We build welding cells to order for small fabricators, one customer at a time, and I'd like a standard cell we can adapt, about 60 a year. It's a six-axis arc welding robot on a pedestal, with a headstock-and-tailstock positioner beside it that turns a long-seam fixture, and we supply the fixture too. The usual job is two steel strips, 50 mm wide give or take 1 mm and 3 mm thick, butt-welded lengthwise with a 1 mm root gap, in seams up to 1.4 m. One person loads them standing, so keep the work between 850 and 1,100 mm off the floor.

The arm carries 6 kg on an ISO 9409-1-40-4-M6 tool face, and the wire should come back to the same spot within ±0.2 mm. Welding is MIG, 300 A at 60% duty, and that current mustn't damage the machine. A loaded fixture should make half a turn in 4 seconds. Fixtures get swapped with the customer's 500 kg hoist, and later ones may be up to 500 mm shorter. The machinery has to stand on 3.2 by 1.7 m, not counting the arm's sweep or cables on the floor, and those floors are never quite level. Expect spatter and dust.

If power or air fails, nothing may drop. ISO 10218 applies, and I want an emergency stop on the machine itself. The customer's fence, control cabinet with servo drives, power source, gas and 6 bar air are already settled, so just connect to them. We've got a normal machine builder's shop with machining, fabrication, sheet metal, printing and painting, plus outside suppliers for castings, mouldings, forgings, gears, heat treatment, electronics and standard drive and motion parts.

**Design reasoning**

**What the job asks of the machine**

The far end of the seam sets the reach and the stretched arm sets the shoulder torque. The fixture, about 305 kg with its flange, loads the positioner. Its table alone is 0.011 m³ × 7,850 = 87 kg.

**Design decisions**

1. **A fixed arm on a tall pedestal.** The bed's middle is 835 mm from the waist axis. The work area runs from 600 mm on one side of the waist to 1,000 mm on the other, so its far corner is √(835² + 1,000²) = 1,303 mm away. The arm reaches 95 + 550 + 770 = 1,415 mm to the wrist centre, so it needs no floor track.
   - The work's top is at 970 mm. With the tool's axis upright, the wrist stands near 1,265 mm.
   - Bolted to the floor, the shoulder would be at 330 mm. The arm would then have to reach up 935 mm to the wrist, out of the 1,320 that its two links give. The 980 mm pedestal puts the shoulder at 1,310, near the wrist's own height.
   - The column is 180 × 180 × 8 tube. J2's rated 412 N m tilts its top by 0.07 mrad, or 0.09 mm at the wire. This repeats at each pose.

2. **Arm drives.** Every axis motor has a spring-applied brake.
   - **J2:** stretched level, I estimate 24 kg at 0.27 m, 18 at 0.57, 6 at 1.05, 2 at 1.32, 8 of feeder at 0.6 and 6 of payload at 1.58. That is about 390 N m before cables and hoses, against 412 rated and 1,030 peak. The margin is thin: cables and hoses have to be weighed, and if they bring it past 412, it needs a balancer.
   - **J3:** the same masses give about 115 N m against 245.
   - **J1:** it lifts nothing. About 46 kg m² against a 660 N m peak gives 14 rad/s².
   - **J4, J5, J6:** 25, 16 and 7 N m hold 6 kg at roughly 0.42, 0.26 and 0.12 m from their axes.
   - J1's spur pair sits before its reducer, so 0.1 mm of backlash shrinks to 0.1 / 55.5 / 35.57 × 1,303 = 0.07 mm at the far corner.

3. **Wrist motors in the wrist.** Driving J5 and J6 from the elbow would need nested shafts and bevel gears, which add parts and play. I put J5's motor in the fork, with a belt to its reducer, and J6's motor in the wrist body. The price is wiring through two moving joints, so J4's reducer and the bend trunnion are hollow.

4. **Iron near the shoulder, aluminium from the elbow on.** Base, turret and upper arm are cast iron. Elbow housing, gear case and fork are A356, because their mass acts on long levers. Sand casting suits 60 sets a year and cores the cable ways. Faces to be machined carry 3 mm of stock.

5. **Support at both ends of the fixture.** Hung from the headstock alone, the fixture puts 305 × 9.81 × 0.87 m = 2.6 kN m on the flange, with its weight taken at mid-length. The tail quill takes up to half the weight in work.
   - At 1.5 kN and 179 mm of overhang, the 45 mm quill sees about 30 MPa. Even tripled by its keyway, that is well under C45's yield of about 300.
   - The table and clamps put the centre of mass about 0.085 m off the axis, so turning takes about 255 N m. J2's motor and reducer serve again, with 412.

6. **A return path for 300 A that avoids the bearings.** Earthing the bed would send current through the positioner's bearings. Instead, a 400 A brush runs on a steel ring bolted to the fixture. A 3 mm laminate disc, insulating bushes and a laminate tail boss isolate both stocks, and another laminate piece isolates the tool flange.
   - Six M12 at 25 kN clamp the disc between steel faces. The joint opens at 150 kN × 39 mm = 5.9 kN m, over twice the 2.6, so creep in the laminate may take half the pull. The real loss is to be tested.

7. **True seats without milling a weldment.** Machining the 2.76 m bed would need a large mill. I bed four milled strips in 3 mm of epoxy on the welded beams and screw the rails to them.
   - Shims from 0.5 to 7.5 mm set the headstock's height and pitch. Its 17 mm holes round M12 screws set it sideways.
   - The tail boss floats 2.5 mm each way, and its bearing aligns itself.

8. **Changing the fixture face down.** Upright, the lower edges of its side plates slope over both lifters. Turned over, it meets two air-lifted rails through four adjustable rests.
   - A 63 mm cylinder gives 3,117 mm² × 0.6 MPa = 1.87 kN, so each pair gives 3.7 kN. The far pair carries about 2.3.
   - The four screws at its head end come out, the quill draws back 50 mm and the hoist takes the fixture.
   - The tailstock slides 600 mm for shorter fixtures. Its 1 kW motor is far larger than the slide needs, but it is the type used at J1 and J3.
   - Were that drive only keyed off, a forgotten key could pull the near lifter from under a loose fixture. So it runs only while a switch at the headstock finds no fixture, the turning axis is braked face up or face down, and both lifters are down. The switch stands 5 mm off the fixture's end plate and opens when it finds it, so a broken wire stops the drive too. Later fixtures need steel at the same two places, where it looks face up and face down.

9. **Thirty-four screwed fingers along the seam.** Air clamps would be quicker, but would need air carried across the turning axis.
   - A removable 1 mm blade sets the root gap while cams push the strips against it. They take widths from 48.5 to 51.5 mm.
   - The toes stop 16 mm from the seam, which clears the 21 mm nozzle by 5.5 mm a side.
   - At 20 N m, a screw pulls about 10 kN and the toe presses 10 × 27 / 124 = 2.2 kN. Bending at the screw hole is then about 340 MPa. S235 would yield, so the fingers are tempered 42CrMo4, which yields near 750. Fatigue at the hole has to be worked out.
   - Copper under the seam chills it. The strips enter over the headstock, whose top is 19 mm below them.

10. **Cables and hoses.** The harness rises through the waist and makes one outside loop, about 0.8 m long, past the elbow. It parts at plugs in the elbow and fork, so a wrist comes off without rewiring. The welding hose has over a metre free for J1's swing. A chain feeds the moving tailstock.

**How the pieces are made**

- Frames: S235, sawn or laser-cut, welded, then drilled in jigs and painted.
- Seats for base, headstock drive and runners: loose plates, milled and screwed on.
- Castings: machined, with bored pilots on base, turret, upper arm and elbow.
- Shafts, hubs and flanges: turned. Gears: 42CrMo4, hobbed.
- Domed covers: printed PA12, since 60 cells a year don't justify moulds for their shapes.
- Bought: motors, reducers, bearings, rails, ball screw, cylinders, feeder, torch and brush.

**Order of assembly**

1. Screw the headstock's welded frame to the bed. Level the pedestal on its four screws, grout and anchor it, then do the same with the bed on its six.
2. Fit the headstock's drive, stop button and fixture switch, bed the strips, then fit rails, ball screw and far lifter. With the tailstock set on the rails for measuring, shim the headstock true to its quill.
3. Bolt the bare fixture to the headstock while it hangs in the hoist. Fit the tailstock, run in and clamp the quill, then release the hoist.
4. Fit rests, cams, copper and fingers.
5. Build the arm aside: waist, shoulder, elbow, forearm, wrist, harness, covers. Lower it onto the pedestal's two pins.
6. Set each axis by its zero marks, calibrate the wire tip and prove the interlocks.

For service, the elbow hatch and the fork covers open from outside. The grease plugs of waist and shoulder lie under the motor hood, which comes off first.

**Check against the brief**

The model below still lacks five things called for here: stronger J1 stops, an earlier J2 stop, bellows, an end-stop spacer and a far lifter nearer the headstock. No cell may be released before all are in.

- 60 a year: the processes chosen suit it, but the shop's hours per cell have to be added up.
- 1.4 m seam: met on reach. Fingers hold 1,544 mm, all within 1,303 mm of the waist. The 47 mm next to the end stop lie beyond the fingers, so the stop needs a spacer that long to bring a 1.4 m seam within them. The torch's clearance along the seam is to be tested.
- Strips 50 ± 1 × 3 mm, 1 mm gap: met.
- Work height: met, 970 mm.
- 6 kg on the ISO face: J3 to J6 meet it by rated torque within the levers above. J2 at full stretch, with cables and hoses, is to be worked out as above, then tested.
- ±0.2 mm: to be tested.
- 300 A at 60%: the torch is rated 350 A and the brush 400 A. Duty, insulation and heating are to be tested.
- Half a turn in 4 s: met on paper, 180 / 70 = 2.6 s plus starting and stopping. The 1.4 s left for these takes at most 305 × 0.26² × 0.87 = 18 N m on top of the 255, against 412.
- 500 kg hoist: met. The fixture weighs under 305 kg, as its flange stays on the headstock.
- Fixtures 500 mm shorter: met on travel, 600 mm. But their mid-length lies only 28 mm short of the far lifter, so a head-heavy one tips once it is off the headstock's pins. That lifter has to stand nearer the headstock.
- Floor space: met, about 2.83 × 1.5 m, or 1.6 m with the cables that hang beside the pedestal.
- Uneven floor: met up to 5 mm, by six levelling screws at the bed and four at the pedestal, whose foot would otherwise have to be packed level. Plate, washer and nut take 37 of the anchors' 42 mm, so worse floors need longer ones.
- Spatter and dust: not met at the bed. Seals and covers are fitted, but the bed's rails and ball screw lie open. Their life is to be tested. They need spark-proof bellows on both sides of the carriage, the rear one folding into the box over the slide's motor, as this fixture leaves only 36 mm between box and carriage. Their folded length has to be worked out so that 500 of the 600 mm of travel remain, counted from there.
- Nothing drops: brakes hold the axes and check valves hold the lifters. To be tested.
- ISO 10218: not met yet, as J1's stops don't hold at full speed. The rest is to be assessed with the customer's fence and cabinet.
- Emergency stop: met, on the tailstock and on the headstock. The tailstock's button is some 2 m from the end where strips are loaded, so the headstock has a second one in the same stop circuit.
- Connections: the base has two sockets, the tailstock a junction box and an air inlet, the feeder an inlet for the welding hose, and the earth brush a terminal for the return lead. Their fit to the customer's cabinet, power source, gas and air has to be checked.

**Trade-offs**

- Tightening 34 screws makes loading slow.
- J1's stop pins suit jogging speed. A full-speed runaway bends them, and they must then be changed. Stronger stops have to be worked out for the stretched arm at 175°/s, ½ × 46 × 3.05² = 214 J plus the spin of motor and gears and the motor's push, and may cost some of J1's swing.
- With the waist turned far toward the hose clamp, an arm overrunning forward can touch the base just before its pin. J2's forward stop has to be moved to meet it sooner.

design.py (build123d, millimetres) builds the pieces and their assembly, and ends with product, the parts list, where each made piece names the folder of its shop programs. Part 1 of 6:

FILE: design.py
"""Arc welding cell: a six-axis arm on a pedestal, and a headstock and tailstock positioner with a long-seam fixture."""

import functools
import math
from bisect import bisect
from itertools import accumulate

from build123d import *


X, Y, Z = Vector(1, 0, 0), Vector(0, 1, 0), Vector(0, 0, 1)
FOOT = (Align.CENTER, Align.CENTER, Align.MIN)
CUT = Mode.SUBTRACT
STOCK = 3  # on the machined faces of castings
LEAD = 0.5  # lead-in at seats and spigots
EDGE_BREAK = 0.3  # on all cut edges that a hand meets; those that are neither ground nor tumbled are filed before coating
SKIM = 1  # faced off rolled plate, where it seats a reducer, a motor or a runner
SLIP = 0.02  # over the nominal size, in a bore that a bought shaft or pilot slides into
PITCH = {3: 0.5, 4: 0.7, 5: 0.8, 6: 1.0, 8: 1.25, 10: 1.5, 12: 1.75, 16: 2.0, 20: 2.5, 36: 1.5}
CLEAR = {3: 3.4, 4: 4.5, 5: 5.5, 6: 6.6, 8: 9, 10: 11, 12: 13.5, 16: 18}
CAP_HEAD = {3: 5.5, 4: 7, 5: 8.5, 6: 10, 8: 13, 10: 16, 12: 18, 16: 24}
ORANGE, GREY, DARK, EARTH = "#f0761e paint", "#9aa6a8 paint", "#1c2733 paint", "#7fa82c plastic"


def on(way, x=0, y=0, z=0):
    """A face through a point, looking the given way."""
    return Plane((x, y, z), x_dir=Y if abs(way.X) > 0.9 else X, z_dir=way)


def corners(a, b, x=0, y=0):
    return [(x + i * a / 2, y + j * b / 2) for i in (-1, 1) for j in (-1, 1)]


# The cell works inside the user's fence, whose gate is in the stop circuit. Screws on moving links go in with medium threadlocker,
# grease plugs with thread sealant. Faces under lugs, under the backing bar and between bolted frames are left bare.
# No weldment goes on the mill: each seat that must be true is on a loose plate or strip, which is screwed on.
# Each driven hinge has a 3 mm hole beside its gap, which at its zero stands in line with a second hole or a notched plate across the gap

# ---------------------------------------------------------------- sizes of the arm
PEDESTAL_H, PEDESTAL_TUBE, PEDESTAL_PLATE, PEDESTAL_FOOT, PEDESTAL_TOP = 980, 180, 20, 470, 290
ANCHOR_SQUARE, GUSSET_T, PEDESTAL_TOP_T, PEDESTAL_EARTH = 400, 15, 22, (-150, 150)
PEDESTAL_JACKS = corners(ANCHOR_SQUARE, 300)
CAP_SQUARE, BASE_DOWELS, BASE_DOWEL_SUNK = 110, [(80, 120), (-80, -120)], 14  # a round pin and a diamond pin
SHOULDER_OUT, SHOULDER_UP, UPPER_ARM, FOREARM, FLANGE_OUT = 95, 330, 550, 770, 72
POSE = dict(J1=-41, J2=29, J3=24.5, J4=90, J5=25, J6=-90)  # from upright, forearm level
TRAVEL = dict(J1=(-165, 165), J2=(-75, 135), J3=(-183, 70), J4=(-180, 180), J5=(-130, 130), J6=(-360, 360))

# Servo motors: square flange, length, pilot, screw circle, screw, flange thickness, shaft, shaft length, key
# The 60 and 40 frames are the short, high-inertia type with flying leads, their shafts cut to suit
SERVO_100 = dict(square=100, length=170, pilot=95, pcd=115, m=8, flange=13, shaft=19, out=40, key=6)
SERVO_80 = dict(square=80, length=140, pilot=70, pcd=90, m=6, flange=11, shaft=16, out=32, key=5)
SERVO_60 = dict(square=60, length=97, pilot=50, pcd=70, m=5, flange=8, shaft=12, out=19, key=4)
SERVO_40 = dict(square=40, length=102, pilot=30, pcd=46, m=4, flange=6, shaft=8, out=14, key=3)

# Reducers: (diameter, length) of pilot, flange and body, the output's diameter and face, and (circle, count, screw) of case and output
# pin: two places on the output's circle are pin holes of that diameter; one of them is used, beside the pilot
WAIST_RV = dict(pilot=(150, 14), flange=(182, 22), body=(150, 16), out=(120, 44), case=(166, 8, 8), drive=(92, 6, 12), bore=50, seal=(136, 2))
SHOULDER_RV = dict(pilot=(134, 20), flange=(160, 22), body=(132, 18), out=(116, 46), case=(147, 8, 8), drive=(74, 8, 10), bore=30, seal=(123, 2))
ELBOW_RV = dict(pilot=(110, 16), flange=(133, 20), body=(106, 16), out=(94, 41), case=(120, 8, 6), drive=(66, 6, 8), bore=25, seal=(100, 2))
ROLL_WAVE = dict(pilot=(72, 20), flange=(90, 10), out=(62, -24), case=(81, 8, 4), drive=(46, 12, 4), bore=25)
BEND_WAVE = dict(pilot=(48, 5), flange=(62, 11), out=(40, -6), case=(55, 6, 3), drive=(20, 6, 4), pin=6, bore=8)
TWIST_WAVE = dict(pilot=(30, 2), flange=(50, 15), body=(38, 5), out=(32, 23), case=(44, 4, 3), drive=(16, 6, 3), pin=4, bore=14, start=0)

# Base and turret, above the pedestal's top
BASE_FOOT, BASE_BOLTS, BASE_PAD, BASE_TOP, WAIST_D = 280, 240, 20, 143, 215
BOX_REAR, BOX_W, BOX_TOP, BOX_MID = -150, 170, 132, 72
BASE_DECK, TURRET_UNDER, TURRET_DECK, GEAR_ROOF = 82, 146, 196, 180
J1_MODULE, J1_TEETH, J1_PINION, J1_GEAR_Z, J1_GEAR_W = 1.5, 74, 22, 164, 12
J1_CENTRES = J1_MODULE * (J1_TEETH + J1_PINION) / 2
DUCT_Y, DUCT_Z, DUCT_PLATE, DUCT_DEEP, DUCT_HOLE = -143, 217, 5, 46, 50
DUCT = [(-58, 178, 22), (70, 178, 26), (170, 366, 56), (52, 402, 52), (14, 296, 80), (-58, 227, 26)]
DUCT_BOLTS = [(-40, DUCT_Z), (37, DUCT_Z), (0, DUCT_Z - 25), (0, DUCT_Z + 25)]
DUCT_SCREWS = [(134, 330), (104, 268), (62, 194), (50, 354)]
WAIST_SEAT = on(-Z, z=TURRET_UNDER)
WAIST_MOTOR = on(Z, y=J1_CENTRES, z=TURRET_DECK)
SHOULDER_SEAT = on(-Y, SHOULDER_OUT, -28, SHOULDER_UP)
SHOULDER_MOTOR = on(Y, SHOULDER_OUT, 12, SHOULDER_UP)
SHOULDER_STOP, SHOULDER_BACK_STOP = on(-Y, 70, -36, 222), on(-Y, -30, -36, 298)
BASE_CLAMP = Plane((-125, -BOX_W / 2, 95), x_dir=Z, z_dir=-Y)
NECK = [(180, -100, 100, -88, 9, (5, 2.2), 0), (205, -110, 116, -72, 9, (5, 2.3), 0), (230, -120, 144, -54, 9, (5, 2.5), 0), (260, -84, 158, -30, 9, (5, 3.5), 0),
        (300, -48, 160, -26, 9, (5, 4), 0), (355, -30, 150, -25, 9, (5, 4), 0), (398, 36, 130, -22, 8, (5, 4), 0)]
HOOD = [(12, -50, 202, 182, 420), (55, -54, 202, 180, 440), (120, -54, 202, 172, 440), (165, -30, 216, 160, 420), (194, 24, 250, 152, 392)]  # y, rear, bottom, front, top
HOOD_WALL, HOOD_SCREWS = 3, [(70, 0), (0, -72), (20, 68)]

# Upper arm, along z from the shoulder axis
UPRIGHT = Plane((0, 0, 0), x_dir=Z, z_dir=Y)
ARM_PARTING, ARM_WALL, ARM_OUTER, ARM_HEAD, HUB_D, HEAD_D = -96, 8, -137, -126, 186, 150
ARM = [(u, x0, x1, y0, y1, 3.6, ARM_PARTING) for u, x0, x1, y0, y1 in [
    (20, -86, 86, -133, -58), (80, -66, 68, -134, -60), (140, -42, 58, -134, -60), (210, -30, 52, -133, -61), (320, -40, 42, -133, -61),
    (400, -57, 35, -132, -61), (470, -65, 42, -128, -61), (535, -65, 64, -123, -62)]]
ARM_CLAMPS = [on(-Y, -6, ARM_OUTER, 138), on(-Y, -24, ARM_OUTER, 388)]
ARM_EXIT = on(-X, -66, ARM_PARTING, 430)  # on the rear edge, which neither forearm nor feeder sweeps
HOSE_D, CLAMP_SPAN, CLAMP_HALF, CLAMP_T, CLAMP_PLATE, GROMMET_D = 22, 48, 17, 15, 3, 36
GLAND_M, GLAND_L, CONDUIT_D, BUFFER_D, BUFFER_L = 36, 18, 30, 22, 38

# Elbow, along x from the elbow axis
ELBOW_SEAT, ELBOW_MOTOR = on(-Y, y=-54), on(Y, y=62)
ELBOW_FRONT, ELBOW_TOP, ELBOW_UNDER, ELBOW_R, ELBOW_MID = 92, 88, -80, 70, 4
CASE_REAR, CASE_FRONT, ROLL_SHOULDER = 100, 166.5, 126
CASE = [(CASE_REAR, 117, 168, 22, 4, 4), (118, 114, 159, 26, 3.5, 5), (136, 110, 142, 33, 2.5, 9), (154, 106, 120, 44, 1.5, 6), (CASE_FRONT + STOCK, 101, 102, 49, 0, 0)]  # x, width, height, corner, y, z
CASE_BOLTS, CASE_DOWELS = [(-41, 64), (53, 60), (-41, -58), (53, -54)], [(-46, 38), (10, -70)]
J4_MODULE, J4_TEETH, J4_PINION, J4_LEAN, J4_GEAR_X, J4_GEAR_W = 1, 60, 36, 12, 102, 9
J4_CENTRES = J4_MODULE * (J4_TEETH + J4_PINION) / 2
ROLL_MOTOR = on(-X, ELBOW_FRONT, J4_CENTRES * math.sin(math.radians(J4_LEAN)), J4_CENTRES * math.cos(math.radians(J4_LEAN)))
ROLL_SEAT = on(-X, ROLL_SHOULDER)
ELBOW_STOP, ELBOW_ENTRY = on(-Y, 82, -54, 52), on(-X, 4 - ELBOW_R, 12, -2)
ELBOW_OVERRUN = 2.5  # degrees past J3's forward limit, where the buffer meets the upper arm's lug
ROLL_PORTS = [(107, 47, 17), (107, -20, 7)]  # x, z and length of the ways for grease into the roll gears' chamber
PLUG_PITCH, PLUG_WALL, PLUG_NUT, PLUG_IN, PLUG_OUT, PLUG_BACK = 13, 4, 2.5, 10, 28.5, 16.5  # round push-pull connectors, size 0B
ELBOW_PLUGS, ELBOW_SOCKETS = on(X, 24, 10, -38), [(u * PLUG_PITCH, v * PLUG_PITCH) for v in (1, 0, -1) for u in (-1, 1, 0)]  # a row each for J4, J5 and J6
HATCH, HATCH_SIZE, HATCH_T, HATCH_SCREWS = on(-Z, 38, 10, -71), (74, 72), 2, corners(62, 62)  # under the plugs
PLUG_FOOT, PLUG_FOOT_T, PLUG_FOOT_SCREWS = on(-Z, 11.5, 10, -67.5), 3, [(0, -14), (0, 14)]
FEEDER_BOLTS, FEEDER_FEET = [(x, y) for x in (28, 72) for y in (-12, 38)], [(x, y) for x in (-90, 165) for y in (-30, 60)]
FEEDER_PAD, FEEDER_PLATE, FEEDER_LUG = 89.5, 6, 10
FEEDER_Y = 28  # leaves the harness 30 between feeder and upper arm when the elbow folds back

# Forearm and wrist; the wrist's sizes are from the bend axis
HUB_X, TUBE_X, COLLAR_D, COLLAR_BOLTS = 150, 176, 100, (89, 8, 4)
FORK_REAR, FORK_R, FORK_SIDE, FORK_GAP, FORK_ROOT, SPIGOT_D, SPIGOT_L = -310, 37, 44, 29, -90, 56, 30
BELT_CENTRES, PULLEY_D, PULLEY_TEETH, BELT_Y, BELT_W = 175.5, 22.2, 24, 50, 6  # S3M-423
BEND_SEAT, BEND_MOTOR = on(Y, y=31), on(-Y, -BELT_CENTRES, FORK_SIDE)
BEND_PLATE_BOLTS = [(-BELT_CENTRES + x, z) for x in (-33, 33) for z in (-20, 20)]
BELT_COVER_SCREWS, BELT_COVER_H = [(x, z) for x in (-282, -122, -52) for z in (-28, 28)], 18
WRIST_W, WRIST_H, WRIST_REAR, WRIST_FRONT, TWIST_X, LINER_D = 56, 62, -50, 34, 40, 16
WRIST_MID, CHAMBER_X = -3, -246  # wrist and gap are wider on one side, by the groove for the twist motor's leads
FORK_PLUGS, PLUG_SCREWS = Plane((CHAMBER_X, -FORK_SIDE, 0), x_dir=Z, z_dir=-Y), [(-28.5, 0), (28.5, 0)]
PLUGS_SUNK = 32  # leaves 18.5 between the plugs and the cover, for their leads to turn
FORK_SOCKETS = [(u * PLUG_PITCH, v * PLUG_PITCH / 2) for u, v in ((-1, 1), (0, -1), (-1, -1), (1, 1), (1, -1), (0, 1))]  # three for J5, three for J6
SENSOR_X, SENSOR_L, HOLDER_T, TORCH_UP, TORCH_D = 80, 52, 15, 72, 32
HOLDER_PINS, TORCH_PIN = [(0, -10), (0, 10)], (0, TORCH_UP - 22)
CASE_PIN_SUNK, SMALL_PIN_SUNK, PIN_PRESS = 8, 5, 0.02  # of each pair of locating pins, one is round and one a diamond pin, whose p6 shank is pressed in
WIRE_TIP = (295, 0, 24)

# ---------------------------------------------------------------- sizes of the positioner, from the bed's middle line
BED_X, AXIS_Z = 835, 785
BED_END, BEAM_X, BEAM, BEAM_Z = 1380, 163, 100, 65
WAY_W, WAY_H, WAY_END = 60, 60, 580
BEAM_TOP = BEAM_Z + BEAM
WAY_TOP = BEAM_TOP + WAY_H
LEGS, LEG_PAD, CROSSES = (-1300, 480, 1240), PEDESTAL_PLATE, (-1200, -450, 290, 1090)
RAIL_FROM, RAIL_L, RAIL_PITCH, BLOCK_H = -1040, 1440, 60, 30
BEDDING_T, STRIP_W, STRIP_T, STRIP_SEAT, STRIP_L = 3, 35, 20, 18, RAIL_L // 2
RAIL_Z = WAY_TOP + BEDDING_T + STRIP_SEAT
DECK_Z, DECK_T = RAIL_Z + BLOCK_H - SKIM, 20
DECK_TOP = DECK_Z + DECK_T
RUNNERS = [(x, y) for x in (-BEAM_X, BEAM_X) for y in (-950, -660)]
SUPPORT_PAD, SHIM_T, SUPPORT_H, NUT_Y, SCREW_LEAD, TAIL_MOTOR_Y = 15, 2, 34, -737, 10, -1236
SUPPORT_Z = BEAM_TOP + SUPPORT_PAD + SHIM_T
SCREW_Z = SUPPORT_Z + SUPPORT_H
# The lifters stand at the end of their stroke while the fixture is changed: turned face down, it sits on their rails by four rests, whose spigots
# run in slots. The quill pushes it onto the headstock's pins, and a hoist sets it on the rails and takes it off them
LIFT_L, LIFT_ROD, LIFT_STROKE, LIFT_T, LIFT_WEB, LIFT_RAIL_T, LIFT_PLATE_W = 680, 300, 200, 20, 14, 14, 130
CYLINDER_W, CYLINDER_FLANGE, FINGER_GAP = 75, 12, 25
LIFT_Z = DECK_TOP + CYLINDER_FLANGE + FINGER_GAP
END_BOX_Y, END_BOX_L, END_BOX_TOP, SHEET = -1393, 357, 353, 2
TAIL_Y, TAIL_W, TAIL_CAP, TAIL_STROKE = -872, 150, 25, 600
TAIL_FRONT, TAIL_REAR, TAIL_WALL = -835, -977, 15
QUILL_D, QUILL_NOSE, QUILL_L, QUILL_STROKE, TAIL_BEARING_W = 45, -633, 262, 50, 18
HEAD_Y, HEAD_W, HEAD_L, HEAD_DECK, HEAD_TOP, HEAD_T = 1170, 230, 258, 620, 948, 40
HEAD_SEAT, HEAD_MOTOR = on(-Y, y=HEAD_Y, z=AXIS_Z), on(Y, y=HEAD_Y + HEAD_T - 2 * SKIM, z=AXIS_Z)
FIXTURE_HEAD, FIXTURE_TAIL, END_T, FIXTURE_W, SIDE_T = 1084, -650, 20, 270, 10
TABLE_Z, TABLE_T, TABLE_W, TABLE_FROM, TABLE_TO, WORK_FROM = 935, 20, 330, -470, 1000, -600
TABLE_TOP = TABLE_Z + TABLE_T
FINGERS, FINGER_X, HEEL_H = [-517 + 92 * k for k in range(17)], 118, 15
LIFTERS = (FINGERS[11], FINGERS[0])
REST_X, REST_H, REST_SPIGOT, FIXTURE_SHIFT = 88, 35, 10, 8  # the shift takes the fixture off its pins
FACE_D, FACE_BOLTS, FACE_PINS, FACE_PIN_D, FACE_PIN_SUNK = 260, corners(210, 90), [(0, -100), (0, 100)], 16, 14
DISC_BOLTS, DISC_T, RETURN_T, PILOT_D, PILOT_WALL, WASHER_T, BUSH_FLANGE = (210, 6, 12), 3, 18, 110, 5, 2.5, 3
TRAY_X, TRAY_FROM, TRAY_TO, TRAY_W, TRAY_ARMS = -315, -1130, 960, 120, (-1050, -100, 850)
CHAIN_W, CHAIN_H, CHAIN_FIXED, CHAIN_TURN, CHAIN_END = 90, 36, 560, -1000, -890


# ---------------------------------------------------------------- features
def ring(face, pcd, count, m=None, z=0, start=0.5):
    """Points on a circle of a face; start is in pitches."""
    turns = [2 * math.pi * (k + start) / count for k in range(count)]
    return [face.from_local_coords((pcd / 2 * math.cos(t), pcd / 2 * math.sin(t), z)) for t in turns]


def spots(face, points, z=0):
    return [face.from_local_coords((u, v, z)) for u, v in points]


def pinned(points):
    """Six places on a circle, as four for screws and two for pins."""
    return [p for k, p in enumerate(points) if k % 3 != 2], points[2::3]


def shape(points):
    """A sketch through corners (x, y) or (x, y, radius)."""
    with BuildSketch() as sketch:
        Polygon(*[p[:2] for p in points], align=None)
        for p in points:
            if len(p) > 2:
                fillet(sketch.vertices().sort_by_distance((p[0], p[1], 0))[0], p[2])
    face = sketch.face()
    return face if face.normal_at().Z > 0 else -face


def oblong(w, h, r=0, x=0, y=0):
    with BuildSketch() as sketch:
        with Locations((x, y)):
            RectangleRounded(w, h, r) if r else Rectangle(w, h)
    return sketch.face()


def prism(face, sketch, height, taper=0, mode=Mode.ADD):
    extrude(face * sketch, amount=abs(height), dir=face.z_dir * math.copysign(1, height), taper=taper, mode=mode)


def rod(face, d, length, end=None, mode=Mode.ADD):
    """A cylinder that stands on a face, or a cone that ends at another diameter."""
    with Locations(face):
        Cone(d / 2, end / 2, length, align=FOOT, mode=mode) if end else Cylinder(d / 2, length, align=FOOT, mode=mode)


def rods(points, way, d, length, mode=Mode.ADD):
    with Locations(*[on(way, *p) for p in points]):
        Cylinder(d / 2, length, align=FOOT, mode=mode)


def block(x0, x1, y0, y1, z0, z1, mode=Mode.ADD):
    with Locations((x0, y0, z0)):
        Box(x1 - x0, y1 - y0, z1 - z0, align=Align.MIN, mode=mode)


def spun(profile, face=Plane.XY, mode=Mode.ADD):
    """A body of revolution from (diameter, z) corners."""
    revolve(face * (Plane.XZ * shape([(d / 2, z, *r) for d, z, *r in profile])), Axis(face.origin, face.z_dir), mode=mode)


def tube(w, h, wall, length):
    """Hollow section along z, with corners of twice the wall."""
    prism(Plane.XY, oblong(w, h, 2 * wall), length)
    prism(Plane.XY, oblong(w - 2 * wall, h - 2 * wall, wall), length, mode=CUT)
    return dict(type="box", w=w, h=h, wall=wall, r=2 * wall)


def bar(w, h, length):
    prism(Plane.XY, oblong(w, h), length)
    return dict(type="rect", w=w, h=h)


def channel(width, leg, t, length):
    """Bent sheet along y: the web's outside at z = 0, the legs up, inner radius t."""
    with BuildSketch() as section:
        add(shape([(-width / 2, leg), (-width / 2, 0, 2 * t), (width / 2, 0, 2 * t), (width / 2, leg)]))
        add(shape([(t - width / 2, leg), (t - width / 2, t, t), (width / 2 - t, t, t), (width / 2 - t, leg)]), mode=CUT)
    prism(Plane.XZ, section.face(), -length)
    return dict(width=width, leg=leg, t=t, length=length)


def key_height(shaft, key):
    """From the axis to the top of a DIN 6885 key."""
    return shaft / 2 + 0.4 * key


class Cuts:
    """The machined features of the piece in a builder; it keeps the blank and their list for the shop."""

    def __init__(self, builder, **stock):
        self.builder, self.blank, self.stock, self.list = builder, builder.part, stock, []

    def note(self, kind, name, way, **sizes):
        self.list.append(dict(kind=kind, name=name, way=Vector(way), **sizes))

    def face(self, name, face, w, h=None, stock=STOCK + 1, r=10.5):
        """A flat, round or oblong, cut down to the face."""
        prism(face, oblong(w, h, r), stock, mode=CUT) if h else rod(face, w, stock, mode=CUT)
        self.note("face", name, face.z_dir, face=face, w=w, h=h, r=r, stock=stock)

    def seat(self, name, face, d, depth, cored=0, fit=True, sunk=False, lead=True):
        """A bore; a fitting one is H7 and has a lead-in, unless it is entered from its far end. sunk: it starts at the floor of a wider one."""
        lead = lead and fit
        spun([(0, 0), (d + 2 * LEAD, 0), (d, -LEAD), (d, -depth), (0, -depth)] if lead else [(0, 0), (d, 0), (d, -depth), (0, -depth)], face, CUT)
        self.note("seat", name, face.z_dir, face=face, d=d, depth=depth, cored=cored, fit=fit, sunk=sunk, lead=lead)

    def pocket(self, name, face, w, h, r, depth):
        prism(face, oblong(w, h, r), -depth, mode=CUT)
        self.note("pocket", name, face.z_dir, face=face, w=w, h=h, r=r, depth=depth)

    def drilled(self, points, way, d, depth, flat=False, reamed=False, blind=False, tooling=False):
        """tooling: they hold the piece on the mill's table."""
        rods(points, -way, d, depth, CUT)
        self.note("hole", "counterbores" if flat else "dowel holes" if reamed else "holes", way, points=[Vector(p) for p in points], d=d, depth=depth, flat=flat, reamed=reamed, blind=blind or flat, tooling=tooling)

    def tapped(self, points, way, m, depth, through=False, tooling=False, flat=False, pitch=None):
        """flat: drilled with a square end, where the wall behind must stay tight."""
        pitch = pitch or PITCH[m]
        rods(points, -way, m, depth, CUT)
        drill = depth if through else depth + (1.6 if flat else 3) * pitch
        if not through:
            rods(points, -way, round(m - pitch + 0.01, 1), drill, CUT)
        self.note("tap", f"M{m}", way, points=[Vector(p) for p in points], m=m, pitch=pitch, depth=depth, drill=drill, flat=flat, blind=not through, tooling=tooling)

    def sunk(self, points, way, m, depth):
        """Countersunk holes for ISO 10642 screws."""
        with Locations(*[on(way, *p) for p in points]):
            Cone(0, 1.12 * m + 0.05, 1.12 * m + 0.05, align=(Align.CENTER, Align.CENTER, Align.MAX), mode=CUT)
        rods(points, -way, CLEAR[m], depth, CUT)
        self.note("hole", "countersunk holes", way, points=[Vector(p) for p in points], d=CLEAR[m], depth=depth, flat=False, reamed=False, blind=False, sink=2.24 * m + 0.1)

    def zero(self, point, way, depth=5, blind=True):
        """One of the two holes by which an axis is set to zero."""
        self.drilled([point], way, 3, depth, blind=blind)
        self.list[-1]["name"] = "zero hole"

    def keyway(self, bore, key, z0, z1):
        to = key_height(bore, key) + 0.2
        block(0, to, -key / 2, key / 2, z0, z1, CUT)
        self.note("keyway", "keyway", Z, w=key, to=to, z0=z0, z1=z1)

    def teeth(self, module, count, width, backlash=0.05):
        """Involute spur teeth, 20 degrees, a tooth on +x; backlash is this gear's half of the pair's."""
        pitch, angle = module * count / 2, math.radians(20)
        base, tip, root = pitch * math.cos(angle), pitch + module, pitch - 1.25 * module
        involute = lambda r: math.tan(a := math.acos(min(base / r, 1))) - a
        half_gap = lambda r: (math.pi * module / 2 + backlash) / (2 * pitch) - involute(pitch) + involute(r)
        radii = [max(base, root) + (tip + 0.2 - max(base, root)) * k / 4 for k in range(5)]
        point = lambda r, side: (r * math.cos(half_gap(r)), side * r * math.sin(half_gap(r)))
        with BuildSketch() as gap:
            with BuildLine():
                for side in (1, -1):
                    Spline(*[point(r, side) for r in radii])
                Polyline(*([point(base, 1)] if base > root else []), point(root, 1), point(root, -1), *([point(base, -1)] if base > root else []))
                Line(point(radii[-1], 1), point(radii[-1], -1))
            make_face()
        one = Solid.extrude(gap.face(), Z * width)
        add(self.builder.part.cut(*[Rot(0, 0, 360 * (k + 0.5) / count) * one for k in range(count)]), mode=Mode.REPLACE)
        self.note("teeth", "teeth", Z, module=module, count=count, width=width, backlash=backlash)

    def thread(self, m, a, b, male, pitch=None):
        """A thread on the axis, plain at its major diameter."""
        self.note("thread", f"M{m}", Vector(a) - Vector(b), m=m, a=Vector(a), b=Vector(b), male=male, pitch=pitch or PITCH[m])

    def done(self):
        part = self.builder.part
        part.blank, part.stock, part.cuts = self.blank, self.stock, self.list
        return part


def turned(builder, profile):
    spun(profile)
    return Cuts(builder, profile=profile)


# ---------------------------------------------------------------- flowing bodies, lofted through rows (x, y0, y1, z0, z1, fullness, parting)
def section(x, y0, y1, z0, z1, n, mid, slope):
    y, half, edges = (y0 + y1) / 2, (y1 - y0) / 2, []
    for high, power in zip((z1 - mid, z0 - mid), n):
        lean = min(slope * abs(high), 0.6 * half)
        turns = [k * math.pi / 400 for k in range(401)]
        rise = [abs(math.sin(t)) ** (2 / power) if 0 < k < 400 else 0 for k, t in enumerate(turns)]
        fine = [Vector(x, y + (half - lean * r) * math.copysign(abs(math.cos(t)) ** (2 / power), math.cos(t)), mid + high * r) for t, r in zip(turns, rise)]
        run = [0, *accumulate((b - a).length for a, b in zip(fine, fine[1:]))]
        places = [(bisect(run, s := run[-1] * k / 12) - 1, s) for k in range(1, 12)]
        points = [fine[0], *(fine[i] + (fine[i + 1] - fine[i]) * ((s - run[i]) / (run[i + 1] - run[i])) for i, s in places), fine[-1]]
        ways = [Vector(0, -lean, way * high).normalized() * (run[-1] / 12) for way in (1, -1)]
        edges.append(Edge.make_spline(points, ways, parameters=list(range(13)), scale=False))
    return Wire(edges)


def even(rows, count=16):
    """Rows at even steps, on curves that pass through the given ones and never overshoot them."""
    flat = [(*r[:5], *(r[5] if isinstance(r[5], tuple) else (r[5], r[5])), r[6]) for r in rows]
    steps = [math.hypot(b[0] - a[0], max(abs(v - u) for u, v in zip(a[1:5], b[1:5]))) for a, b in zip(flat, flat[1:])]
    rates = [[(v - u) / h for u, v in zip(a, b)] for a, b, h in zip(flat, flat[1:], steps)]
    slopes = [rates[0], *([2 * p * q / (p + q) if p * q > 0 else 0 for p, q in zip(a, b)] for a, b in zip(rates, rates[1:])), rates[-1]]
    out = []
    for i in range(count):
        s, k = i * sum(steps) / (count - 1), 0
        while k < len(steps) - 1 and s > steps[k]:
            s, k = s - steps[k], k + 1
        t, h = s / steps[k], steps[k]
        r = [(1 + 2 * t) * (1 - t) ** 2 * a + t * (1 - t) ** 2 * h * p + t * t * (3 - 2 * t) * b + t * t * (t - 1) * h * q for a, b, p, q in zip(flat[k], flat[k + 1], slopes[k], slopes[k + 1])]
        out.append((*r[:5], (r[5], r[6]), r[7]))
    return out


def flowing(rows, wall=0.0, span=(-math.inf, math.inf), at=UPRIGHT, draft=2):
    """The smooth solid through the rows; with a wall, the room inside it over a span."""
    rows = [(r[0], r[1] + wall, r[2] - wall, r[3] + wall, r[4] - wall, *r[5:]) for r in even(rows) if span[0] <= r[0] <= span[1]]
    return Solid.make_loft([at * section(*r, math.tan(math.radians(draft))) for r in rows])


# ---------------------------------------------------------------- the list of pieces
PIECES = {}


def title(function):
    return function.__name__[5:].replace("_", " ").capitalize()


def made(material, finish):
    def listed(function):
        PIECES[title(function)] = dict(folder=function.__name__[5:], material=material, finish=finish)
        return functools.cache(function)
    return listed


def bought(name, grams=None, finish=None, material=None, **words):
    def listed(function):
        PIECES[title(function)] = {k: v for k, v in dict(bought=name, grams=grams, finish=finish, material=material, **words).items() if v}
        return functools.cache(function)
    return listed


STEEL, ALLOY, CAST_ALLOY = "mild steel S235", "aluminium 6061-T6", "aluminium A356"


# ---------------------------------------------------------------- pedestal
@made(STEEL, ORANGE)
def make_pedestal_foot():
    with BuildPart() as p:
        prism(Plane.XY, oblong(PEDESTAL_FOOT, PEDESTAL_FOOT, 5), PEDESTAL_PLATE)
        rods(spots(Plane.XY, corners(ANCHOR_SQUARE, ANCHOR_SQUARE)), Z, 20, PEDESTAL_PLATE, CUT)
        rod(Plane.XY, 40, PEDESTAL_PLATE, mode=CUT)  # vent
        cuts = Cuts(p)
        cuts.tapped([(*PEDESTAL_EARTH, PEDESTAL_PLATE)], Z, 8, PEDESTAL_PLATE, through=True)  # earth point
        cuts.tapped(spots(Plane.XY, PEDESTAL_JACKS, PEDESTAL_PLATE), Z, 12, PEDESTAL_PLATE, through=True)  # screws level the pedestal before it is grouted
        return cuts.done()


@made(STEEL, ORANGE)
def make_pedestal_column():
    with BuildPart() as p:
        section = tube(PEDESTAL_TUBE, PEDESTAL_TUBE, 8, PEDESTAL_H - 2 * PEDESTAL_PLATE - PEDESTAL_TOP_T)
        return Cuts(p, section=section).done()


@made(STEEL, ORANGE)
def make_pedestal_gusset():
    with BuildPart() as p:
        prism(Plane.XY, shape([(12, 0), (92, 0), (92, 12), (10, 215), (0, 215), (0, 12)]), GUSSET_T)
        return Cuts(p).done()


@made(STEEL, ORANGE)
def make_pedestal_cap():  # closes the column, flush with it, and takes the top's screws
    with BuildPart() as p:
        prism(Plane.XY, oblong(PEDESTAL_TUBE, PEDESTAL_TUBE, 16), PEDESTAL_PLATE)
        rod(Plane.XY, 96, PEDESTAL_PLATE, mode=CUT)
        cuts = Cuts(p)
        cuts.tapped(spots(Plane.XY, corners(CAP_SQUARE, CAP_SQUARE), PEDESTAL_PLATE), Z, 16, PEDESTAL_PLATE, through=True)
        return cuts.done()


@made(STEEL, ORANGE)
def make_pedestal_top():
    with BuildPart() as p:
        prism(Plane.XY, oblong(PEDESTAL_TOP, PEDESTAL_TOP, 5), PEDESTAL_TOP_T + STOCK)
        cuts = Cuts(p)
        cuts.drilled(spots(Plane.XY, corners(56, 56), PEDESTAL_TOP_T + STOCK), Z, CLEAR[6], PEDESTAL_TOP_T + STOCK, tooling=True)  # drains
        middle, strip, length = 113, 86, PEDESTAL_TOP + 22  # the rim that the base stands on
        for side in (1, -1):
            cuts.face("seat of the base", on(Z, side * middle, 0, PEDESTAL_TOP_T), strip, length)
            cuts.face("seat of the base", on(Z, 0, side * middle, PEDESTAL_TOP_T), length, strip)
        cuts.tapped(spots(Plane.XY, corners(BASE_BOLTS, BASE_BOLTS), PEDESTAL_TOP_T), Z, 16, PEDESTAL_TOP_T, through=True)
        cuts.drilled(spots(Plane.XY, BASE_DOWELS, PEDESTAL_TOP_T), Z, 10, BASE_DOWEL_SUNK, reamed=True, blind=True)
        cuts.drilled(spots(Plane.XY, corners(CAP_SQUARE, CAP_SQUARE), PEDESTAL_TOP_T + STOCK), Z, CLEAR[16], PEDESTAL_TOP_T + STOCK)
        return cuts.done()


# ---------------------------------------------------------------- base
PLATE_SCREWS = [(y, BOX_MID + z) for y, z in corners(146, 96)]
BOARD_AT, BOARD_SIZE, BOARD_T, STANDOFF = (-24, BOX_MID), (76, 72), 1.6, 8
BRAKE_PLUGS, POWER_PLUG, BACKUP_PLUG = [(-26, 9 * (2.5 - k)) for k in range(6)], (-1.5, 9.9), (-2, 28)
BOARD_HOLES, CELL_X = corners(BOARD_SIZE[0] - 9, BOARD_SIZE[1] - 9), 20.5
SOCKETS, SOCKET_SIZES = [(40, BOX_MID - 21), (40, BOX_MID + 25)], [(36, 38), (28, 32)]  # power and signal: shell, and square of the screws
SOCKET_SCREWS = [q for at, (_, square) in zip(SOCKETS, SOCKET_SIZES) for q in corners(square, square, *at)]
BASE_CLIP, BASE_CLIP_SIZE, DUCT_CLIP_SIZE = on(-Z, -70, 6, BASE_DECK), (32, 44), (24, 23)  # the harness clips: bore, and height of its middle
DUCT_CLIP = Plane((50, DUCT_Y - DUCT_PLATE, 276), x_dir=(-31, 0, -36), z_dir=-Y)
BASE_STOP = on(Z, -128, 0, BOX_TOP)
WAIST_OUTPUT, WAIST_PILOT = TURRET_UNDER - WAIST_RV["out"][1], 3
WAIST_FLOOR = WAIST_OUTPUT + WAIST_PILOT  # faced, 3 clear of the reducer's turning case
BASE_MARK = Plane((21, -102, 125), x_dir=-Z, z_dir=-Y)
GUARD_BOLTS, GUARD_RING, OUTPUT_RING, RING_DEPTH = (56, 3, 4), (40, 2), (56, 2), 1.5
STOP_M, STOP_STUD = 10, 15


def clip_screw(face, size, z=0):
    return face.from_local_coords((0, size[0] / 2 + 9, z))


@functools.cache
def base_outside():
    with BuildPart() as p:
        spun([(0, -STOCK), (248, -STOCK), (243, 30), (222, 75, 90), (WAIST_D, BASE_TOP + STOCK), (192, BASE_TOP + STOCK), (188, WAIST_FLOOR + STOCK, 4), (0, WAIST_FLOOR + STOCK)])
        prism(on(Z, z=-STOCK), oblong(BASE_FOOT, BASE_FOOT, 20), BASE_PAD + 2 * STOCK, taper=2)
        prism(on(Z, z=-STOCK), oblong(64, BOX_W + 2 * STOCK + 6, 8, BOX_REAR + 26), BOX_TOP + 2 * STOCK, taper=1.2)
        prism(on(Z, z=-STOCK), oblong(70, BOX_W + 2, 8, -85), BOX_TOP - 8, taper=1.2)
        spun([(0, BASE_TOP + 9), (193, BASE_TOP + 9), (189, WAIST_FLOOR, 4), (158, WAIST_FLOOR), (154, WAIST_FLOOR + STOCK), (0, WAIST_FLOOR + STOCK)], mode=CUT)
    return p.part


@functools.cache
def base_room():
    """The hollow under the deck and in the connector box, with its print"""
    with BuildPart() as p:
        spun([(0, -30), (212, -30), (216, -STOCK), (212, 28), (196, BASE_DECK - STOCK, 12), (0, BASE_DECK - STOCK)])
        prism(on(Z, z=14), oblong(80, 140, 10, -102), BASE_DECK - STOCK - 18, taper=1)
        prism(on(Z, z=60), oblong(33, 134, 10, -124), 59, taper=1)
    return p.part


@made("cast iron", ORANGE)
def make_base():
    with BuildPart() as p:
        add(base_outside())
        add(base_room(), mode=CUT)
        cuts = Cuts(p)
        under, rear = on(-Z, z=BASE_DECK), on(-X, BOX_REAR, 0, BOX_MID)
        cuts.drilled(ring(Plane.XY, 172, 4, z=WAIST_FLOOR), Z, CLEAR[6], WAIST_FLOOR + 8 - BASE_DECK, tooling=True)  # drains
        cuts.face("foot", on(-Z, -8), 330, 310)
        cuts.face("screw seats under the deck", under, 118)
        cuts.seat("seat of the guard's O-ring", under, GUARD_RING[0] + 5.2, RING_DEPTH, fit=False)
        cuts.seat("cable guard bore", under.offset(-RING_DEPTH), 40, WAIST_OUTPUT - BASE_DECK + 6)
        cuts.drilled(ring(under, *WAIST_RV["drive"]), -Z, CLEAR[12], WAIST_OUTPUT - BASE_DECK + 6)
        cuts.tapped(ring(under, *GUARD_BOLTS), -Z, 4, 9)
        cuts.drilled(spots(Plane.XY, corners(BASE_BOLTS, BASE_BOLTS)), -Z, CLEAR[16], BASE_PAD + STOCK)
        cuts.drilled(spots(Plane.XY, BASE_DOWELS), -Z, 10, BASE_PAD + STOCK, reamed=True)
        cuts.face("seat of the harness clip", BASE_CLIP.shift_origin(BASE_CLIP.from_local_coords((0, 13))), 24, 50, stock=7)
        cuts.tapped([clip_screw(BASE_CLIP, BASE_CLIP_SIZE)], -Z, 5, 11)
        cuts.face("rim", on(Z, z=BASE_TOP), 232, stock=7)
        cuts.face("floor under the reducer's case", on(Z, z=WAIST_FLOOR), WAIST_RV["body"][0] + 10)
        cuts.seat("reducer pilot", on(Z, z=WAIST_FLOOR), WAIST_RV["out"][0] + SLIP, WAIST_PILOT)
        cuts.seat("seat of the reducer's O-ring", on(Z, z=WAIST_OUTPUT), OUTPUT_RING[0] + 5.2, RING_DEPTH, fit=False)
        cuts.face("buffer seat", BASE_STOP, 30)
        cuts.tapped([BASE_STOP.origin], Z, STOP_M, STOP_STUD + 1, through=True)
        for x, y in corners(BASE_BOLTS, BASE_BOLTS):
            cuts.face("bolt seat", on(Z, x, y, BASE_PAD), 33)
        cuts.face("connector face", rear, 200, 170, stock=8)
        cuts.pocket("connector window", rear, 130, 88, 8, 16)
        cuts.tapped(spots(Plane.YZ, PLATE_SCREWS, BOX_REAR), -X, 4, 9)
        cuts.face("clamp seat", BASE_CLAMP, 100, 24, stock=8)
        cuts.tapped(spots(BASE_CLAMP, [(-CLAMP_SPAN / 2, 0), (CLAMP_SPAN / 2, 0)]), -Y, 6, 11)
        cuts.face("zero mark seat", BASE_MARK, 24, 38, stock=8, r=5.1)
        return cuts.done()


@made(STEEL, ORANGE)
def make_connector_plate():
    with BuildPart() as p:
        prism(Plane.XY, oblong(160, 110, 6, 0, BOX_MID), 3)
        rods(spots(Plane.XY, PLATE_SCREWS), Z, CLEAR[4], 3, CUT)
        for at, (shell, _) in zip(SOCKETS, SOCKET_SIZES):
            rod(on(Z, *at), shell + 0.3, 3, mode=CUT)
        cuts = Cuts(p)
        cuts.tapped([(BOARD_AT[0] + u, BOARD_AT[1] + v, 3) for u, v in BOARD_HOLES], Z, 3, 3, through=True)
        cuts.tapped(spots(Plane.XY, SOCKET_SCREWS, 3), Z, 3, 3, through=True)
        return cuts.done()


@made("FR4", "green")
def make_brake_board():  # gives each brake a line of its own, and the encoders their backup
    with BuildPart() as p:
        prism(Plane.XY, oblong(*BOARD_SIZE), BOARD_T)
        rods(spots(Plane.XY, BOARD_HOLES), Z, 3.2, BOARD_T, CUT)
        rods([(CELL_X + side * 6, side * 23.25, 0) for side in (1, -1)], Z, 2.65, BOARD_T, CUT)  # pegs of the cell's holder
        return Cuts(p).done()


@made("acetal (POM)", "white plastic")
def make_waist_guard():  # keeps the harness off the turning gear; its cone leads it into the waist seal's lip
    with BuildPart() as p:
        top = TURRET_DECK - BASE_DECK - 2
        cuts = turned(p, [(36, -5), (67, -5), (68, -4.5), (68, 0), (39.95, 0), (39.95, top - 4), (36.8, top), (35, top), (33, top - 1), (33, -3.5)])
        cuts.drilled([Vector(q.X, q.Y, -5) for q in ring(on(-Z), *GUARD_BOLTS)], -Z, CLEAR[4], 5)
        return cuts.done()


WAIST_HUB, ROLL_HUB = (28, 9, 4), (24, 6.5, 3)  # the pinions' hubs: diameter, length, set screw


def spur_gear(module, count, width, shaft, key, hub=None):
    """Keyed; a pinion has a set screw across from its key, a wheel is bonded against its shaft's shoulder."""
    with BuildPart() as p:
        d, bore, length = module * (count + 2), shaft + (SLIP if hub else 2 * SLIP), width + (hub[1] if hub else 0)
        steps = [(hub[0], width), (hub[0], length)] if hub else []
        cuts = turned(p, [(bore + 1, 0), (d, 0), (d, width), *steps, (bore + 1, length), (bore, length - LEAD), (bore, LEAD)])
        cuts.keyway(shaft, key, 0, length)
        cuts.teeth(module, count, width)
        if hub:
            cuts.tapped([(-hub[0] / 2, 0, length - hub[1] / 2)], -X, hub[2], (hub[0] - shaft) / 2 + 0.5, through=True)
        return cuts.done()


@made("alloy steel 42CrMo4", "steel")
def make_waist_gear():
    return spur_gear(J1_MODULE, J1_TEETH, J1_GEAR_W, WAIST_RV["bore"], 6)


@made("alloy steel 42CrMo4", "steel")
def make_waist_pinion():
    return spur_gear(J1_MODULE, J1_PINION, J1_GEAR_W + 2, SERVO_80["shaft"], SERVO_80["key"], WAIST_HUB)


@made("alloy steel 42CrMo4", "steel")
def make_roll_gear():
    return spur_gear(J4_MODULE, J4_TEETH, J4_GEAR_W, ROLL_WAVE["bore"], 4)


@made("alloy steel 42CrMo4", "steel")
def make_roll_pinion():
    return spur_gear(J4_MODULE, J4_PINION, J4_GEAR_W, SERVO_60["shaft"], SERVO_60["key"], ROLL_HUB)


# ---------------------------------------------------------------- turret
TURRET_STOP = on(X, WAIST_D / 2 - 2.5, 0, 162)
GREASE_PORTS = [(x, 20, TURRET_DECK + 5.2) for x in (-35, 35)]
SHOULDER_PORTS = [(0, -55), (0, 55)]  # grease goes in and out beside the motor's flange


def drafted(face, sketch, depth):
    """A prism that narrows to both sides of a parting."""
    with BuildPart() as p:
        for side in (1, -1):
            prism(face, sketch, side * depth, taper=1.1)
    return p.part


def reducer_seat(cuts, face, reducer, seal, passage, wall, cored=0):
    """Pilot, screw circle and input seal of a cycloidal reducer."""
    d, depth = reducer["pilot"]
    cuts.seat("reducer pilot", face, d + SLIP, depth + 0.1, cored)
    cuts.seat("seal seat", face.offset(-depth - 0.1), seal, 7)
    cuts.seat("shaft passage", face.offset(-depth - 7.1), passage, wall, fit=False)
    cuts.tapped(ring(face, *reducer["case"]), face.z_dir, reducer["case"][2], 2 * reducer["case"][2])


def motor_seat(cuts, face, motor, depth=3.5, cored=0, thread=None, through=False):
    """Pilot and screw circle; blind holes have flat floors, nearly 4 short of the grease behind them."""
    cuts.seat("motor pilot", face, motor["pilot"], depth, cored)
    cuts.tapped(ring(face, motor["pcd"], 4), face.z_dir, motor["m"], thread or 1.75 * motor["m"], through=through, flat=not through)


@functools.cache
def turret_outside():
    with BuildPart() as p:
        spun([(0, TURRET_UNDER - 6), (WAIST_D, TURRET_UNDER - 6), (WAIST_D, TURRET_DECK, 14), (0, TURRET_DECK)])
        add(drafted(Plane.XZ, oblong(240, TURRET_DECK - TURRET_UNDER + 3.5, 0, 0, (TURRET_DECK + TURRET_UNDER - 5.5) / 2), 120), mode=Mode.INTERSECT)
        add(flowing(NECK))
        spun([(0, STOCK), (187, STOCK, 3), (190, 60), (0, 60)], SHOULDER_SEAT.offset(0.5), CUT)
        spun([(0, -31), (172, -31, 4), (176, 0), (174, 15, 4), (0, 15)], on(Y, SHOULDER_OUT, 0, SHOULDER_UP))
        prism(Plane.XZ, oblong(104, 70, 24, -3, DUCT_Z - 1), STOCK - DUCT_Y, taper=1.2)
        prism(on(Y, z=TURRET_DECK - 8), oblong(98, 27, 8), J1_CENTRES + 46, taper=1.2)
        rod(SHOULDER_BACK_STOP.offset(SHOULDER_BACK_STOP.origin.Y), 30, STOCK - SHOULDER_BACK_STOP.origin.Y, end=28)
    return p.part


@functools.cache
def turret_room():
    """The gear chamber and the harness channel, with their prints"""
    with BuildPart() as p:
        spun([(0, 110), (144, 110), (144, 157), (124, 157), (124, GEAR_ROOF - STOCK, 5), (36, GEAR_ROOF - STOCK), (36, DUCT_Z), (0, DUCT_Z)])
        prism(on(-Y, y=-60), oblong(56, 34, 12, 0, DUCT_Z), 110, taper=1.2)
        prism(on(Y, y=-60), oblong(56, 34, 12, 0, -DUCT_Z), 76, taper=1.2)
    return p.part


@made("cast iron", ORANGE)
def make_turret():
    with BuildPart() as p:
        add(turret_outside())
        add(turret_room(), mode=CUT)
        cuts = Cuts(p)
        cuts.tapped(GREASE_PORTS, Z, 8, TURRET_DECK - GEAR_ROOF + 9, through=True, tooling=True)
        cuts.face("underside", WAIST_SEAT, 230, stock=6)
        cuts.seat("reducer pilot", WAIST_SEAT, *[v + k for v, k in zip(WAIST_RV["pilot"], (SLIP, 0.1))], cored=144)
        cuts.face("chamber roof", on(-Z, z=GEAR_ROOF), 114)
        cuts.seat("seal seat", on(-Z, z=GEAR_ROOF), 52, 7, cored=36)
        cuts.seat("guard passage", on(-Z, z=GEAR_ROOF + 7), 44, 15, cored=36, fit=False)
        cuts.tapped(ring(WAIST_SEAT, *WAIST_RV["case"]), -Z, 8, 15)
        cuts.face("waist motor seat", WAIST_MOTOR.shift_origin((0, J1_CENTRES + 6, TURRET_DECK)), 112, 94, stock=8, r=8.5)
        motor_seat(cuts, WAIST_MOTOR, SERVO_80)
        cuts.seat("pinion passage", WAIST_MOTOR.offset(-3.5), 42, 30.5, fit=False)
        cuts.face("shoulder face", SHOULDER_SEAT, 178)
        reducer_seat(cuts, SHOULDER_SEAT, SHOULDER_RV, 42, 36, 17)
        cuts.face("buffer seat", SHOULDER_STOP, 26, stock=30)
        cuts.face("buffer seat", SHOULDER_BACK_STOP, 32)
        cuts.tapped([SHOULDER_STOP.origin, SHOULDER_BACK_STOP.origin], -Y, STOP_M, STOP_STUD + 3)
        cuts.face("duct face", on(-Y, -3, DUCT_Y, DUCT_Z), 130, 96, stock=6)
        cuts.tapped(spots(Plane.XZ, DUCT_BOLTS, -DUCT_Y), -Y, 5, 10)
        cuts.face("shoulder motor seat", SHOULDER_MOTOR, 180)
        motor_seat(cuts, SHOULDER_MOTOR, SERVO_100)
        cuts.tapped(spots(SHOULDER_MOTOR, HOOD_SCREWS), Y, 5, 10)
        cuts.tapped(spots(SHOULDER_MOTOR, SHOULDER_PORTS), Y, 6, 20, through=True)
        cuts.face("stop seat", TURRET_STOP, 26, stock=6)
        cuts.tapped([TURRET_STOP.origin], X, STOP_M, STOP_STUD + 3)
        cuts.zero((BASE_MARK.origin.X, 1 - WAIST_D / 2, TURRET_UNDER + 7), -Y, 6)
        cuts.zero((SHOULDER_OUT, -20, SHOULDER_UP + 88), Z, 6)
        return cuts.done()

def hood_body(wall):
    faces = []
    for k, (y, rear, bottom, front, top) in enumerate(HOOD):
        rear, bottom, front, top = rear + wall, bottom + wall, front - wall, top - wall
        size = (front - rear) / 240
        outline = shape([(rear, bottom, 12 - wall), (front - 90 * size, bottom, 60 * size), (front, bottom + 90 * size, 70 * size), (front, top, 92 * size), (rear, top, 108 * size)])
        faces.append((Plane.XZ.offset(-y + (wall if k == len(HOOD) - 1 else 0)) * outline).outer_wire())
    return Solid.make_loft(faces)


@made("PA12", DARK)
def make_motor_hood():
    with BuildPart() as p:
        add(outside := hood_body(0))
        add(hood_body(HOOD_WALL), mode=CUT)
        wells = spots(SHOULDER_MOTOR, HOOD_SCREWS)
        add([Solid.make_cylinder(8, 200, on(Y, *q)) & outside for q in wells])
        rods(spots(SHOULDER_MOTOR, HOOD_SCREWS, 8), Y, 11, 200, CUT)
        rods(wells, Y, CLEAR[5], 8, CUT)
        block(-43, 43, 0, J1_CENTRES + 44, 190, 215, CUT)  # over the waist motor
        for k in range(6):  # air comes in below and leaves at the far end
            prism(on(-Y, 88, HOOD[-1][0] + 1, 290 + 15 * k), oblong(60, 6, 2.9), HOOD_WALL + 2, mode=CUT)
            prism(on(Z, 85, 45 + 15 * k, 198), oblong(50, 6, 2.9), 14, mode=CUT)
        return Cuts(p).done()


@made("aluminium 5052-H32", ORANGE)
def make_duct_plate():
    with BuildPart() as p:
        prism(Plane.XY, shape(DUCT), DUCT_PLATE)
        prism(Plane.XY, oblong(52, 32, 12, 0, DUCT_Z), DUCT_PLATE, mode=CUT)
        rods([(SHOULDER_OUT, SHOULDER_UP, 0)], Z, DUCT_HOLE, DUCT_PLATE, CUT)
        rods(spots(Plane.XY, DUCT_BOLTS), Z, CLEAR[5], DUCT_PLATE, CUT)
        cuts = Cuts(p)
        cuts.tapped(spots(Plane.XY, DUCT_SCREWS, DUCT_PLATE), Z, 4, DUCT_PLATE, through=True)
        clip = clip_screw(DUCT_CLIP, DUCT_CLIP_SIZE)
        cuts.tapped([(clip.X, clip.Z, DUCT_PLATE)], Z, 5, DUCT_PLATE, through=True)
        return cuts.done()


def dished(outline, height, edge):
    """A cover's body: the outline raised, with a round edge."""
    with BuildPart() as p:
        prism(Plane.XY, outline, height)
        fillet(p.faces().sort_by(Axis.Z)[-1].edges(), edge)
    return p.part


def cover(outline, height, edge, wall, screws, m, seat):
    """A dished shell with sunk screw bosses."""
    with BuildPart() as p:
        add(outside := dished(outline, height, edge))
        add(dished(Face(outline.outer_wire().offset_2d(-wall)), height - wall, edge - wall), mode=CUT)
        add([Solid.make_cylinder(CAP_HEAD[m] / 2 + 3, height, on(Z, x, y)) & outside for x, y in screws])
        rods(spots(Plane.XY, screws, seat), Z, CAP_HEAD[m] + 1.5, height, CUT)
        rods(spots(Plane.XY, screws), Z, CLEAR[m], seat, CUT)
        return Cuts(p).done()


@made("PA12", ORANGE)
def make_duct_cover():
    return cover(shape(DUCT), DUCT_DEEP, 20, 3, DUCT_SCREWS, 4, 25)


# ---------------------------------------------------------------- upper arm
ARM_HUB = on(Y, y=SHOULDER_SEAT.origin.Y - SHOULDER_RV["out"][1])
ARM_TOP = on(Y, y=ELBOW_SEAT.origin.Y - ELBOW_RV["out"][1], z=UPPER_ARM)
HUB_WEB, HEAD_WEB, CAP_SCREWS = 20, 15, (108, 3, 4)


def stop_lug():
    """The outline of the lug under the head, about the elbow axis; its flank lies parallel to a radius, half a buffer off it"""
    angle = math.atan2(ELBOW_STOP.origin.Z, ELBOW_STOP.origin.X) - math.radians(TRAVEL["J3"][1] + ELBOW_OVERRUN)
    out, back = Vector(math.cos(angle), math.sin(angle)), Vector(math.sin(angle), -math.cos(angle))
    place = lambda r, behind: tuple(out * r + back * (BUFFER_D / 2 + behind))[:2]
    return shape([place(62, 0), (*place(108, 0), 3), (*place(108, 16), 8), (30, -122), (30, -60)])


@functools.cache
def upper_arm_outside():
    with BuildPart() as p:
        add(flowing(ARM))
        spun([(0, ARM_OUTER - STOCK), (HUB_D - 3, ARM_OUTER - STOCK, 14), (HUB_D, ARM_PARTING), (HUB_D - 3, -29), (160, -29), (156, ARM_HUB.origin.Y + 6, 4), (0, ARM_HUB.origin.Y + 6)], on(Y))
        spun([(0, ARM_HEAD - STOCK), (HEAD_D - 2, ARM_HEAD - STOCK, 10), (HEAD_D, ARM_PARTING), (HEAD_D - 2, -54), (0, -54)], on(Y, z=UPPER_ARM))
        spun([(0, -20), (161, -20), (157, ARM_HUB.origin.Y + 6.5, 4), (0, ARM_HUB.origin.Y + 6.5)], on(Y), CUT)
        spun([(0, -50), (132, -50), (129, ARM_TOP.origin.Y + 6, 4), (0, ARM_TOP.origin.Y + 6)], on(Y, z=UPPER_ARM), CUT)
        for face in ARM_CLAMPS:
            prism(face.offset(ARM_OUTER - ARM_PARTING + 6), oblong(66, 24, 8), ARM_PARTING - ARM_OUTER - 6, taper=2)
        boss = drafted(on(-Y, ARM_EXIT.origin.X + 10, ARM_PARTING, ARM_EXIT.origin.Z), oblong(20, 60), 30)
        add(boss & Solid.make_cylinder(GLAND_M / 2 + 6, 30, ARM_EXIT.offset(-25)))
        for way, depth in ((-1, 33), (1, 6)):
            prism(on(-Y, y=ARM_PARTING, z=UPPER_ARM), stop_lug(), way * depth, taper=1.2)
        spun([(0, 160), (34, 168, 8), (34, 358, 8), (0, 366)], on(Z, 8, -146.5), CUT)  # the long flute in the outer face
    return p.part


@functools.cache
def upper_arm_room():
    """The cable way from the hub to the exit below the elbow, with its prints"""
    with BuildPart() as p:
        add(flowing(ARM, ARM_WALL, (105, 470)))
        spun([(0, -165), (88, -165), (90, -128), (150, -128, 8), (152, ARM_HUB.origin.Y - HUB_WEB - STOCK, 6), (0, ARM_HUB.origin.Y - HUB_WEB - STOCK)], on(Y))
        prism(on(Z, 6, -110.5, 60), oblong(56, 27, 8), 85)
        rod(ARM_EXIT.offset(-30), 31, 58, end=29)
    return p.part


@made("cast iron", ORANGE)
def make_upper_arm():
    with BuildPart() as p:
        add(upper_arm_outside())
        add(upper_arm_room(), mode=CUT)
        cuts = Cuts(p)
        for name, face, reducer, rim, recess, web in (("hub", ARM_HUB, SHOULDER_RV, -32, 166, HUB_WEB), ("head", ARM_TOP, ELBOW_RV, -57, 138, HEAD_WEB)):
            edge = face.offset(rim - face.origin.Y)
            cuts.face(f"{name} rim", edge, recess + 26)
            cuts.seat(f"{name} recess", edge, recess, rim - face.origin.Y - 3, fit=False)
            cuts.seat(f"{name} pilot", face.offset(3), reducer["out"][0] + SLIP, 3)
            cuts.drilled(ring(face, *reducer["drive"]), Y, CLEAR[reducer["drive"][2]], web + STOCK + 1)
        cuts.tapped([ARM_EXIT.origin], -X, GLAND_M, 20, through=True)
        cuts.face("hub face", on(-Y, y=ARM_OUTER), 200)
        cuts.seat("hub opening", on(-Y, y=ARM_OUTER), 96, ARM_HUB.origin.Y - HUB_WEB - ARM_OUTER, fit=False)
        head = on(-Y, y=ARM_HEAD, z=UPPER_ARM)
        cuts.face("head face", head, 150)
        cuts.seat("head opening", head, 92, ARM_TOP.origin.Y - HEAD_WEB - ARM_HEAD, fit=False)
        cuts.tapped(ring(head, *CAP_SCREWS), -Y, 4, 9)
        cuts.drilled([face.origin for face in ARM_CLAMPS], -Y, CLEAR[6], 78, tooling=True)  # they stay as drains
        for side in (1, -1):
            cuts.tapped([face.origin + X * side * CLAMP_SPAN / 2 for face in ARM_CLAMPS], -Y, 6, 14 if side > 0 else 11, through=side > 0)
        cuts.zero((0, -40, HUB_D / 2), Z, 5)
        cuts.zero((-HEAD_D / 2, -65, UPPER_ARM), -X, 7, blind=False)
        return cuts.done()


@made(ALLOY, ORANGE)
def make_elbow_cap():
    with BuildPart() as p:
        cuts = turned(p, [(0, 5), (120, 5), (126, 2), (126, 0), (91.8, 0), (91.8, -2.5), (90.8, -3), (0, -3)])
        cuts.sunk(ring(Plane.XY, *CAP_SCREWS, z=5), Z, 4, 5)
        return cuts.done()


@made("PA12", "white plastic")
def make_hose_clamp():  # one half; two squeeze the hose between them
    with BuildPart() as p:
        prism(Plane.XY, shape([(-35, 0, 2), (35, 0, 2), (35, CLAMP_HALF), (-35, CLAMP_HALF)]), CLAMP_T)
        rods([(0, CLAMP_HALF, 0)], Z, HOSE_D - 0.4, CLAMP_T, CUT)
        cuts = Cuts(p)
        cuts.drilled([(x, 0, CLAMP_T / 2) for x in (-CLAMP_SPAN / 2, CLAMP_SPAN / 2)], -Y, CLEAR[6], CLAMP_HALF)
        return cuts.done()


@made("stainless steel 304", "stainless steel")
def make_clamp_plate():
    with BuildPart() as p:
        prism(Plane.XY, oblong(66, CLAMP_T, 2), CLAMP_PLATE)
        rods([(x, 0, 0) for x in (-CLAMP_SPAN / 2, CLAMP_SPAN / 2)], Z, CLEAR[6], CLAMP_PLATE, CUT)
        return Cuts(p).done()


# ---------------------------------------------------------------- elbow
SHAFT_GUARD_D, SHAFT_GUARD_Y, GUARD_D, ROLL_PORT_Y = 30, (-30.5, 45), 18, 62.5
GUARD_SEAL = (GUARD_D, 26, 6)
ELBOW_PORTS, ELBOW_PORT_R = [on(Z, y=-33, z=88), on(-Z, y=-33, z=-72)], 44  # for grease


def elbow_body(outline, y0, y1, edge):
    with BuildPart() as p:
        prism(on(-Y, y=ELBOW_MID), shape(outline), ELBOW_MID - y0, taper=1.1)
        prism(on(-Y, y=ELBOW_MID), shape(outline), ELBOW_MID - y1, taper=1.1)
        front = max(q[0] for q in outline) - 3
        fillet([e for e in p.edges() if abs(e.center().Y - ELBOW_MID) > min(y1 - ELBOW_MID, ELBOW_MID - y0) - 0.1 and e.center().X < front], edge)
    return p.part


@functools.cache
def elbow_outside():
    with BuildPart() as p:
        front = ELBOW_FRONT + STOCK
        add(elbow_body([(front, ELBOW_UNDER), (front, ELBOW_TOP + 1), (-24, ELBOW_TOP + 1, 40), (-ELBOW_R, 22, 70), (-ELBOW_R, -ELBOW_R + 2, 64)], -53, 61, 20))
        rod(on(-Y, y=-20), 138, 37, end=136.5)
        spun([(0, -13), (101, -13, 3), (104, 9), (0, 9)], ELBOW_SEAT, CUT)
        prism(on(Y, y=40), oblong(96, 96, 12), 25, taper=2)
        rod(ELBOW_STOP.offset(-10), 23.6, 13, end=23)
        prism(on(-Y, 50, ELBOW_MID, ELBOW_TOP - 7), oblong(66, 22, 5), 48, taper=1.2)
        prism(on(Y, 50, ELBOW_MID, ELBOW_TOP - 7), oblong(66, 22, 5), 50, taper=1.2)
    return p.part


@functools.cache
def elbow_room():
    """Room for the roll motor, the input shaft and the harness, with its print"""
    with BuildPart() as p:
        prism(on(-Y, y=47), shape([(125, -60), (125, 81), (-12, 81, 24), (-60, 18, 50), (-60, -60, 52)]), 73)
        fillet([e for e in p.edges() if abs(e.center().Y - 10.5) > 36 and e.center().X < 120], 7)
        rod(on(Y, y=30), 64, 55, end=61)
    return p.part
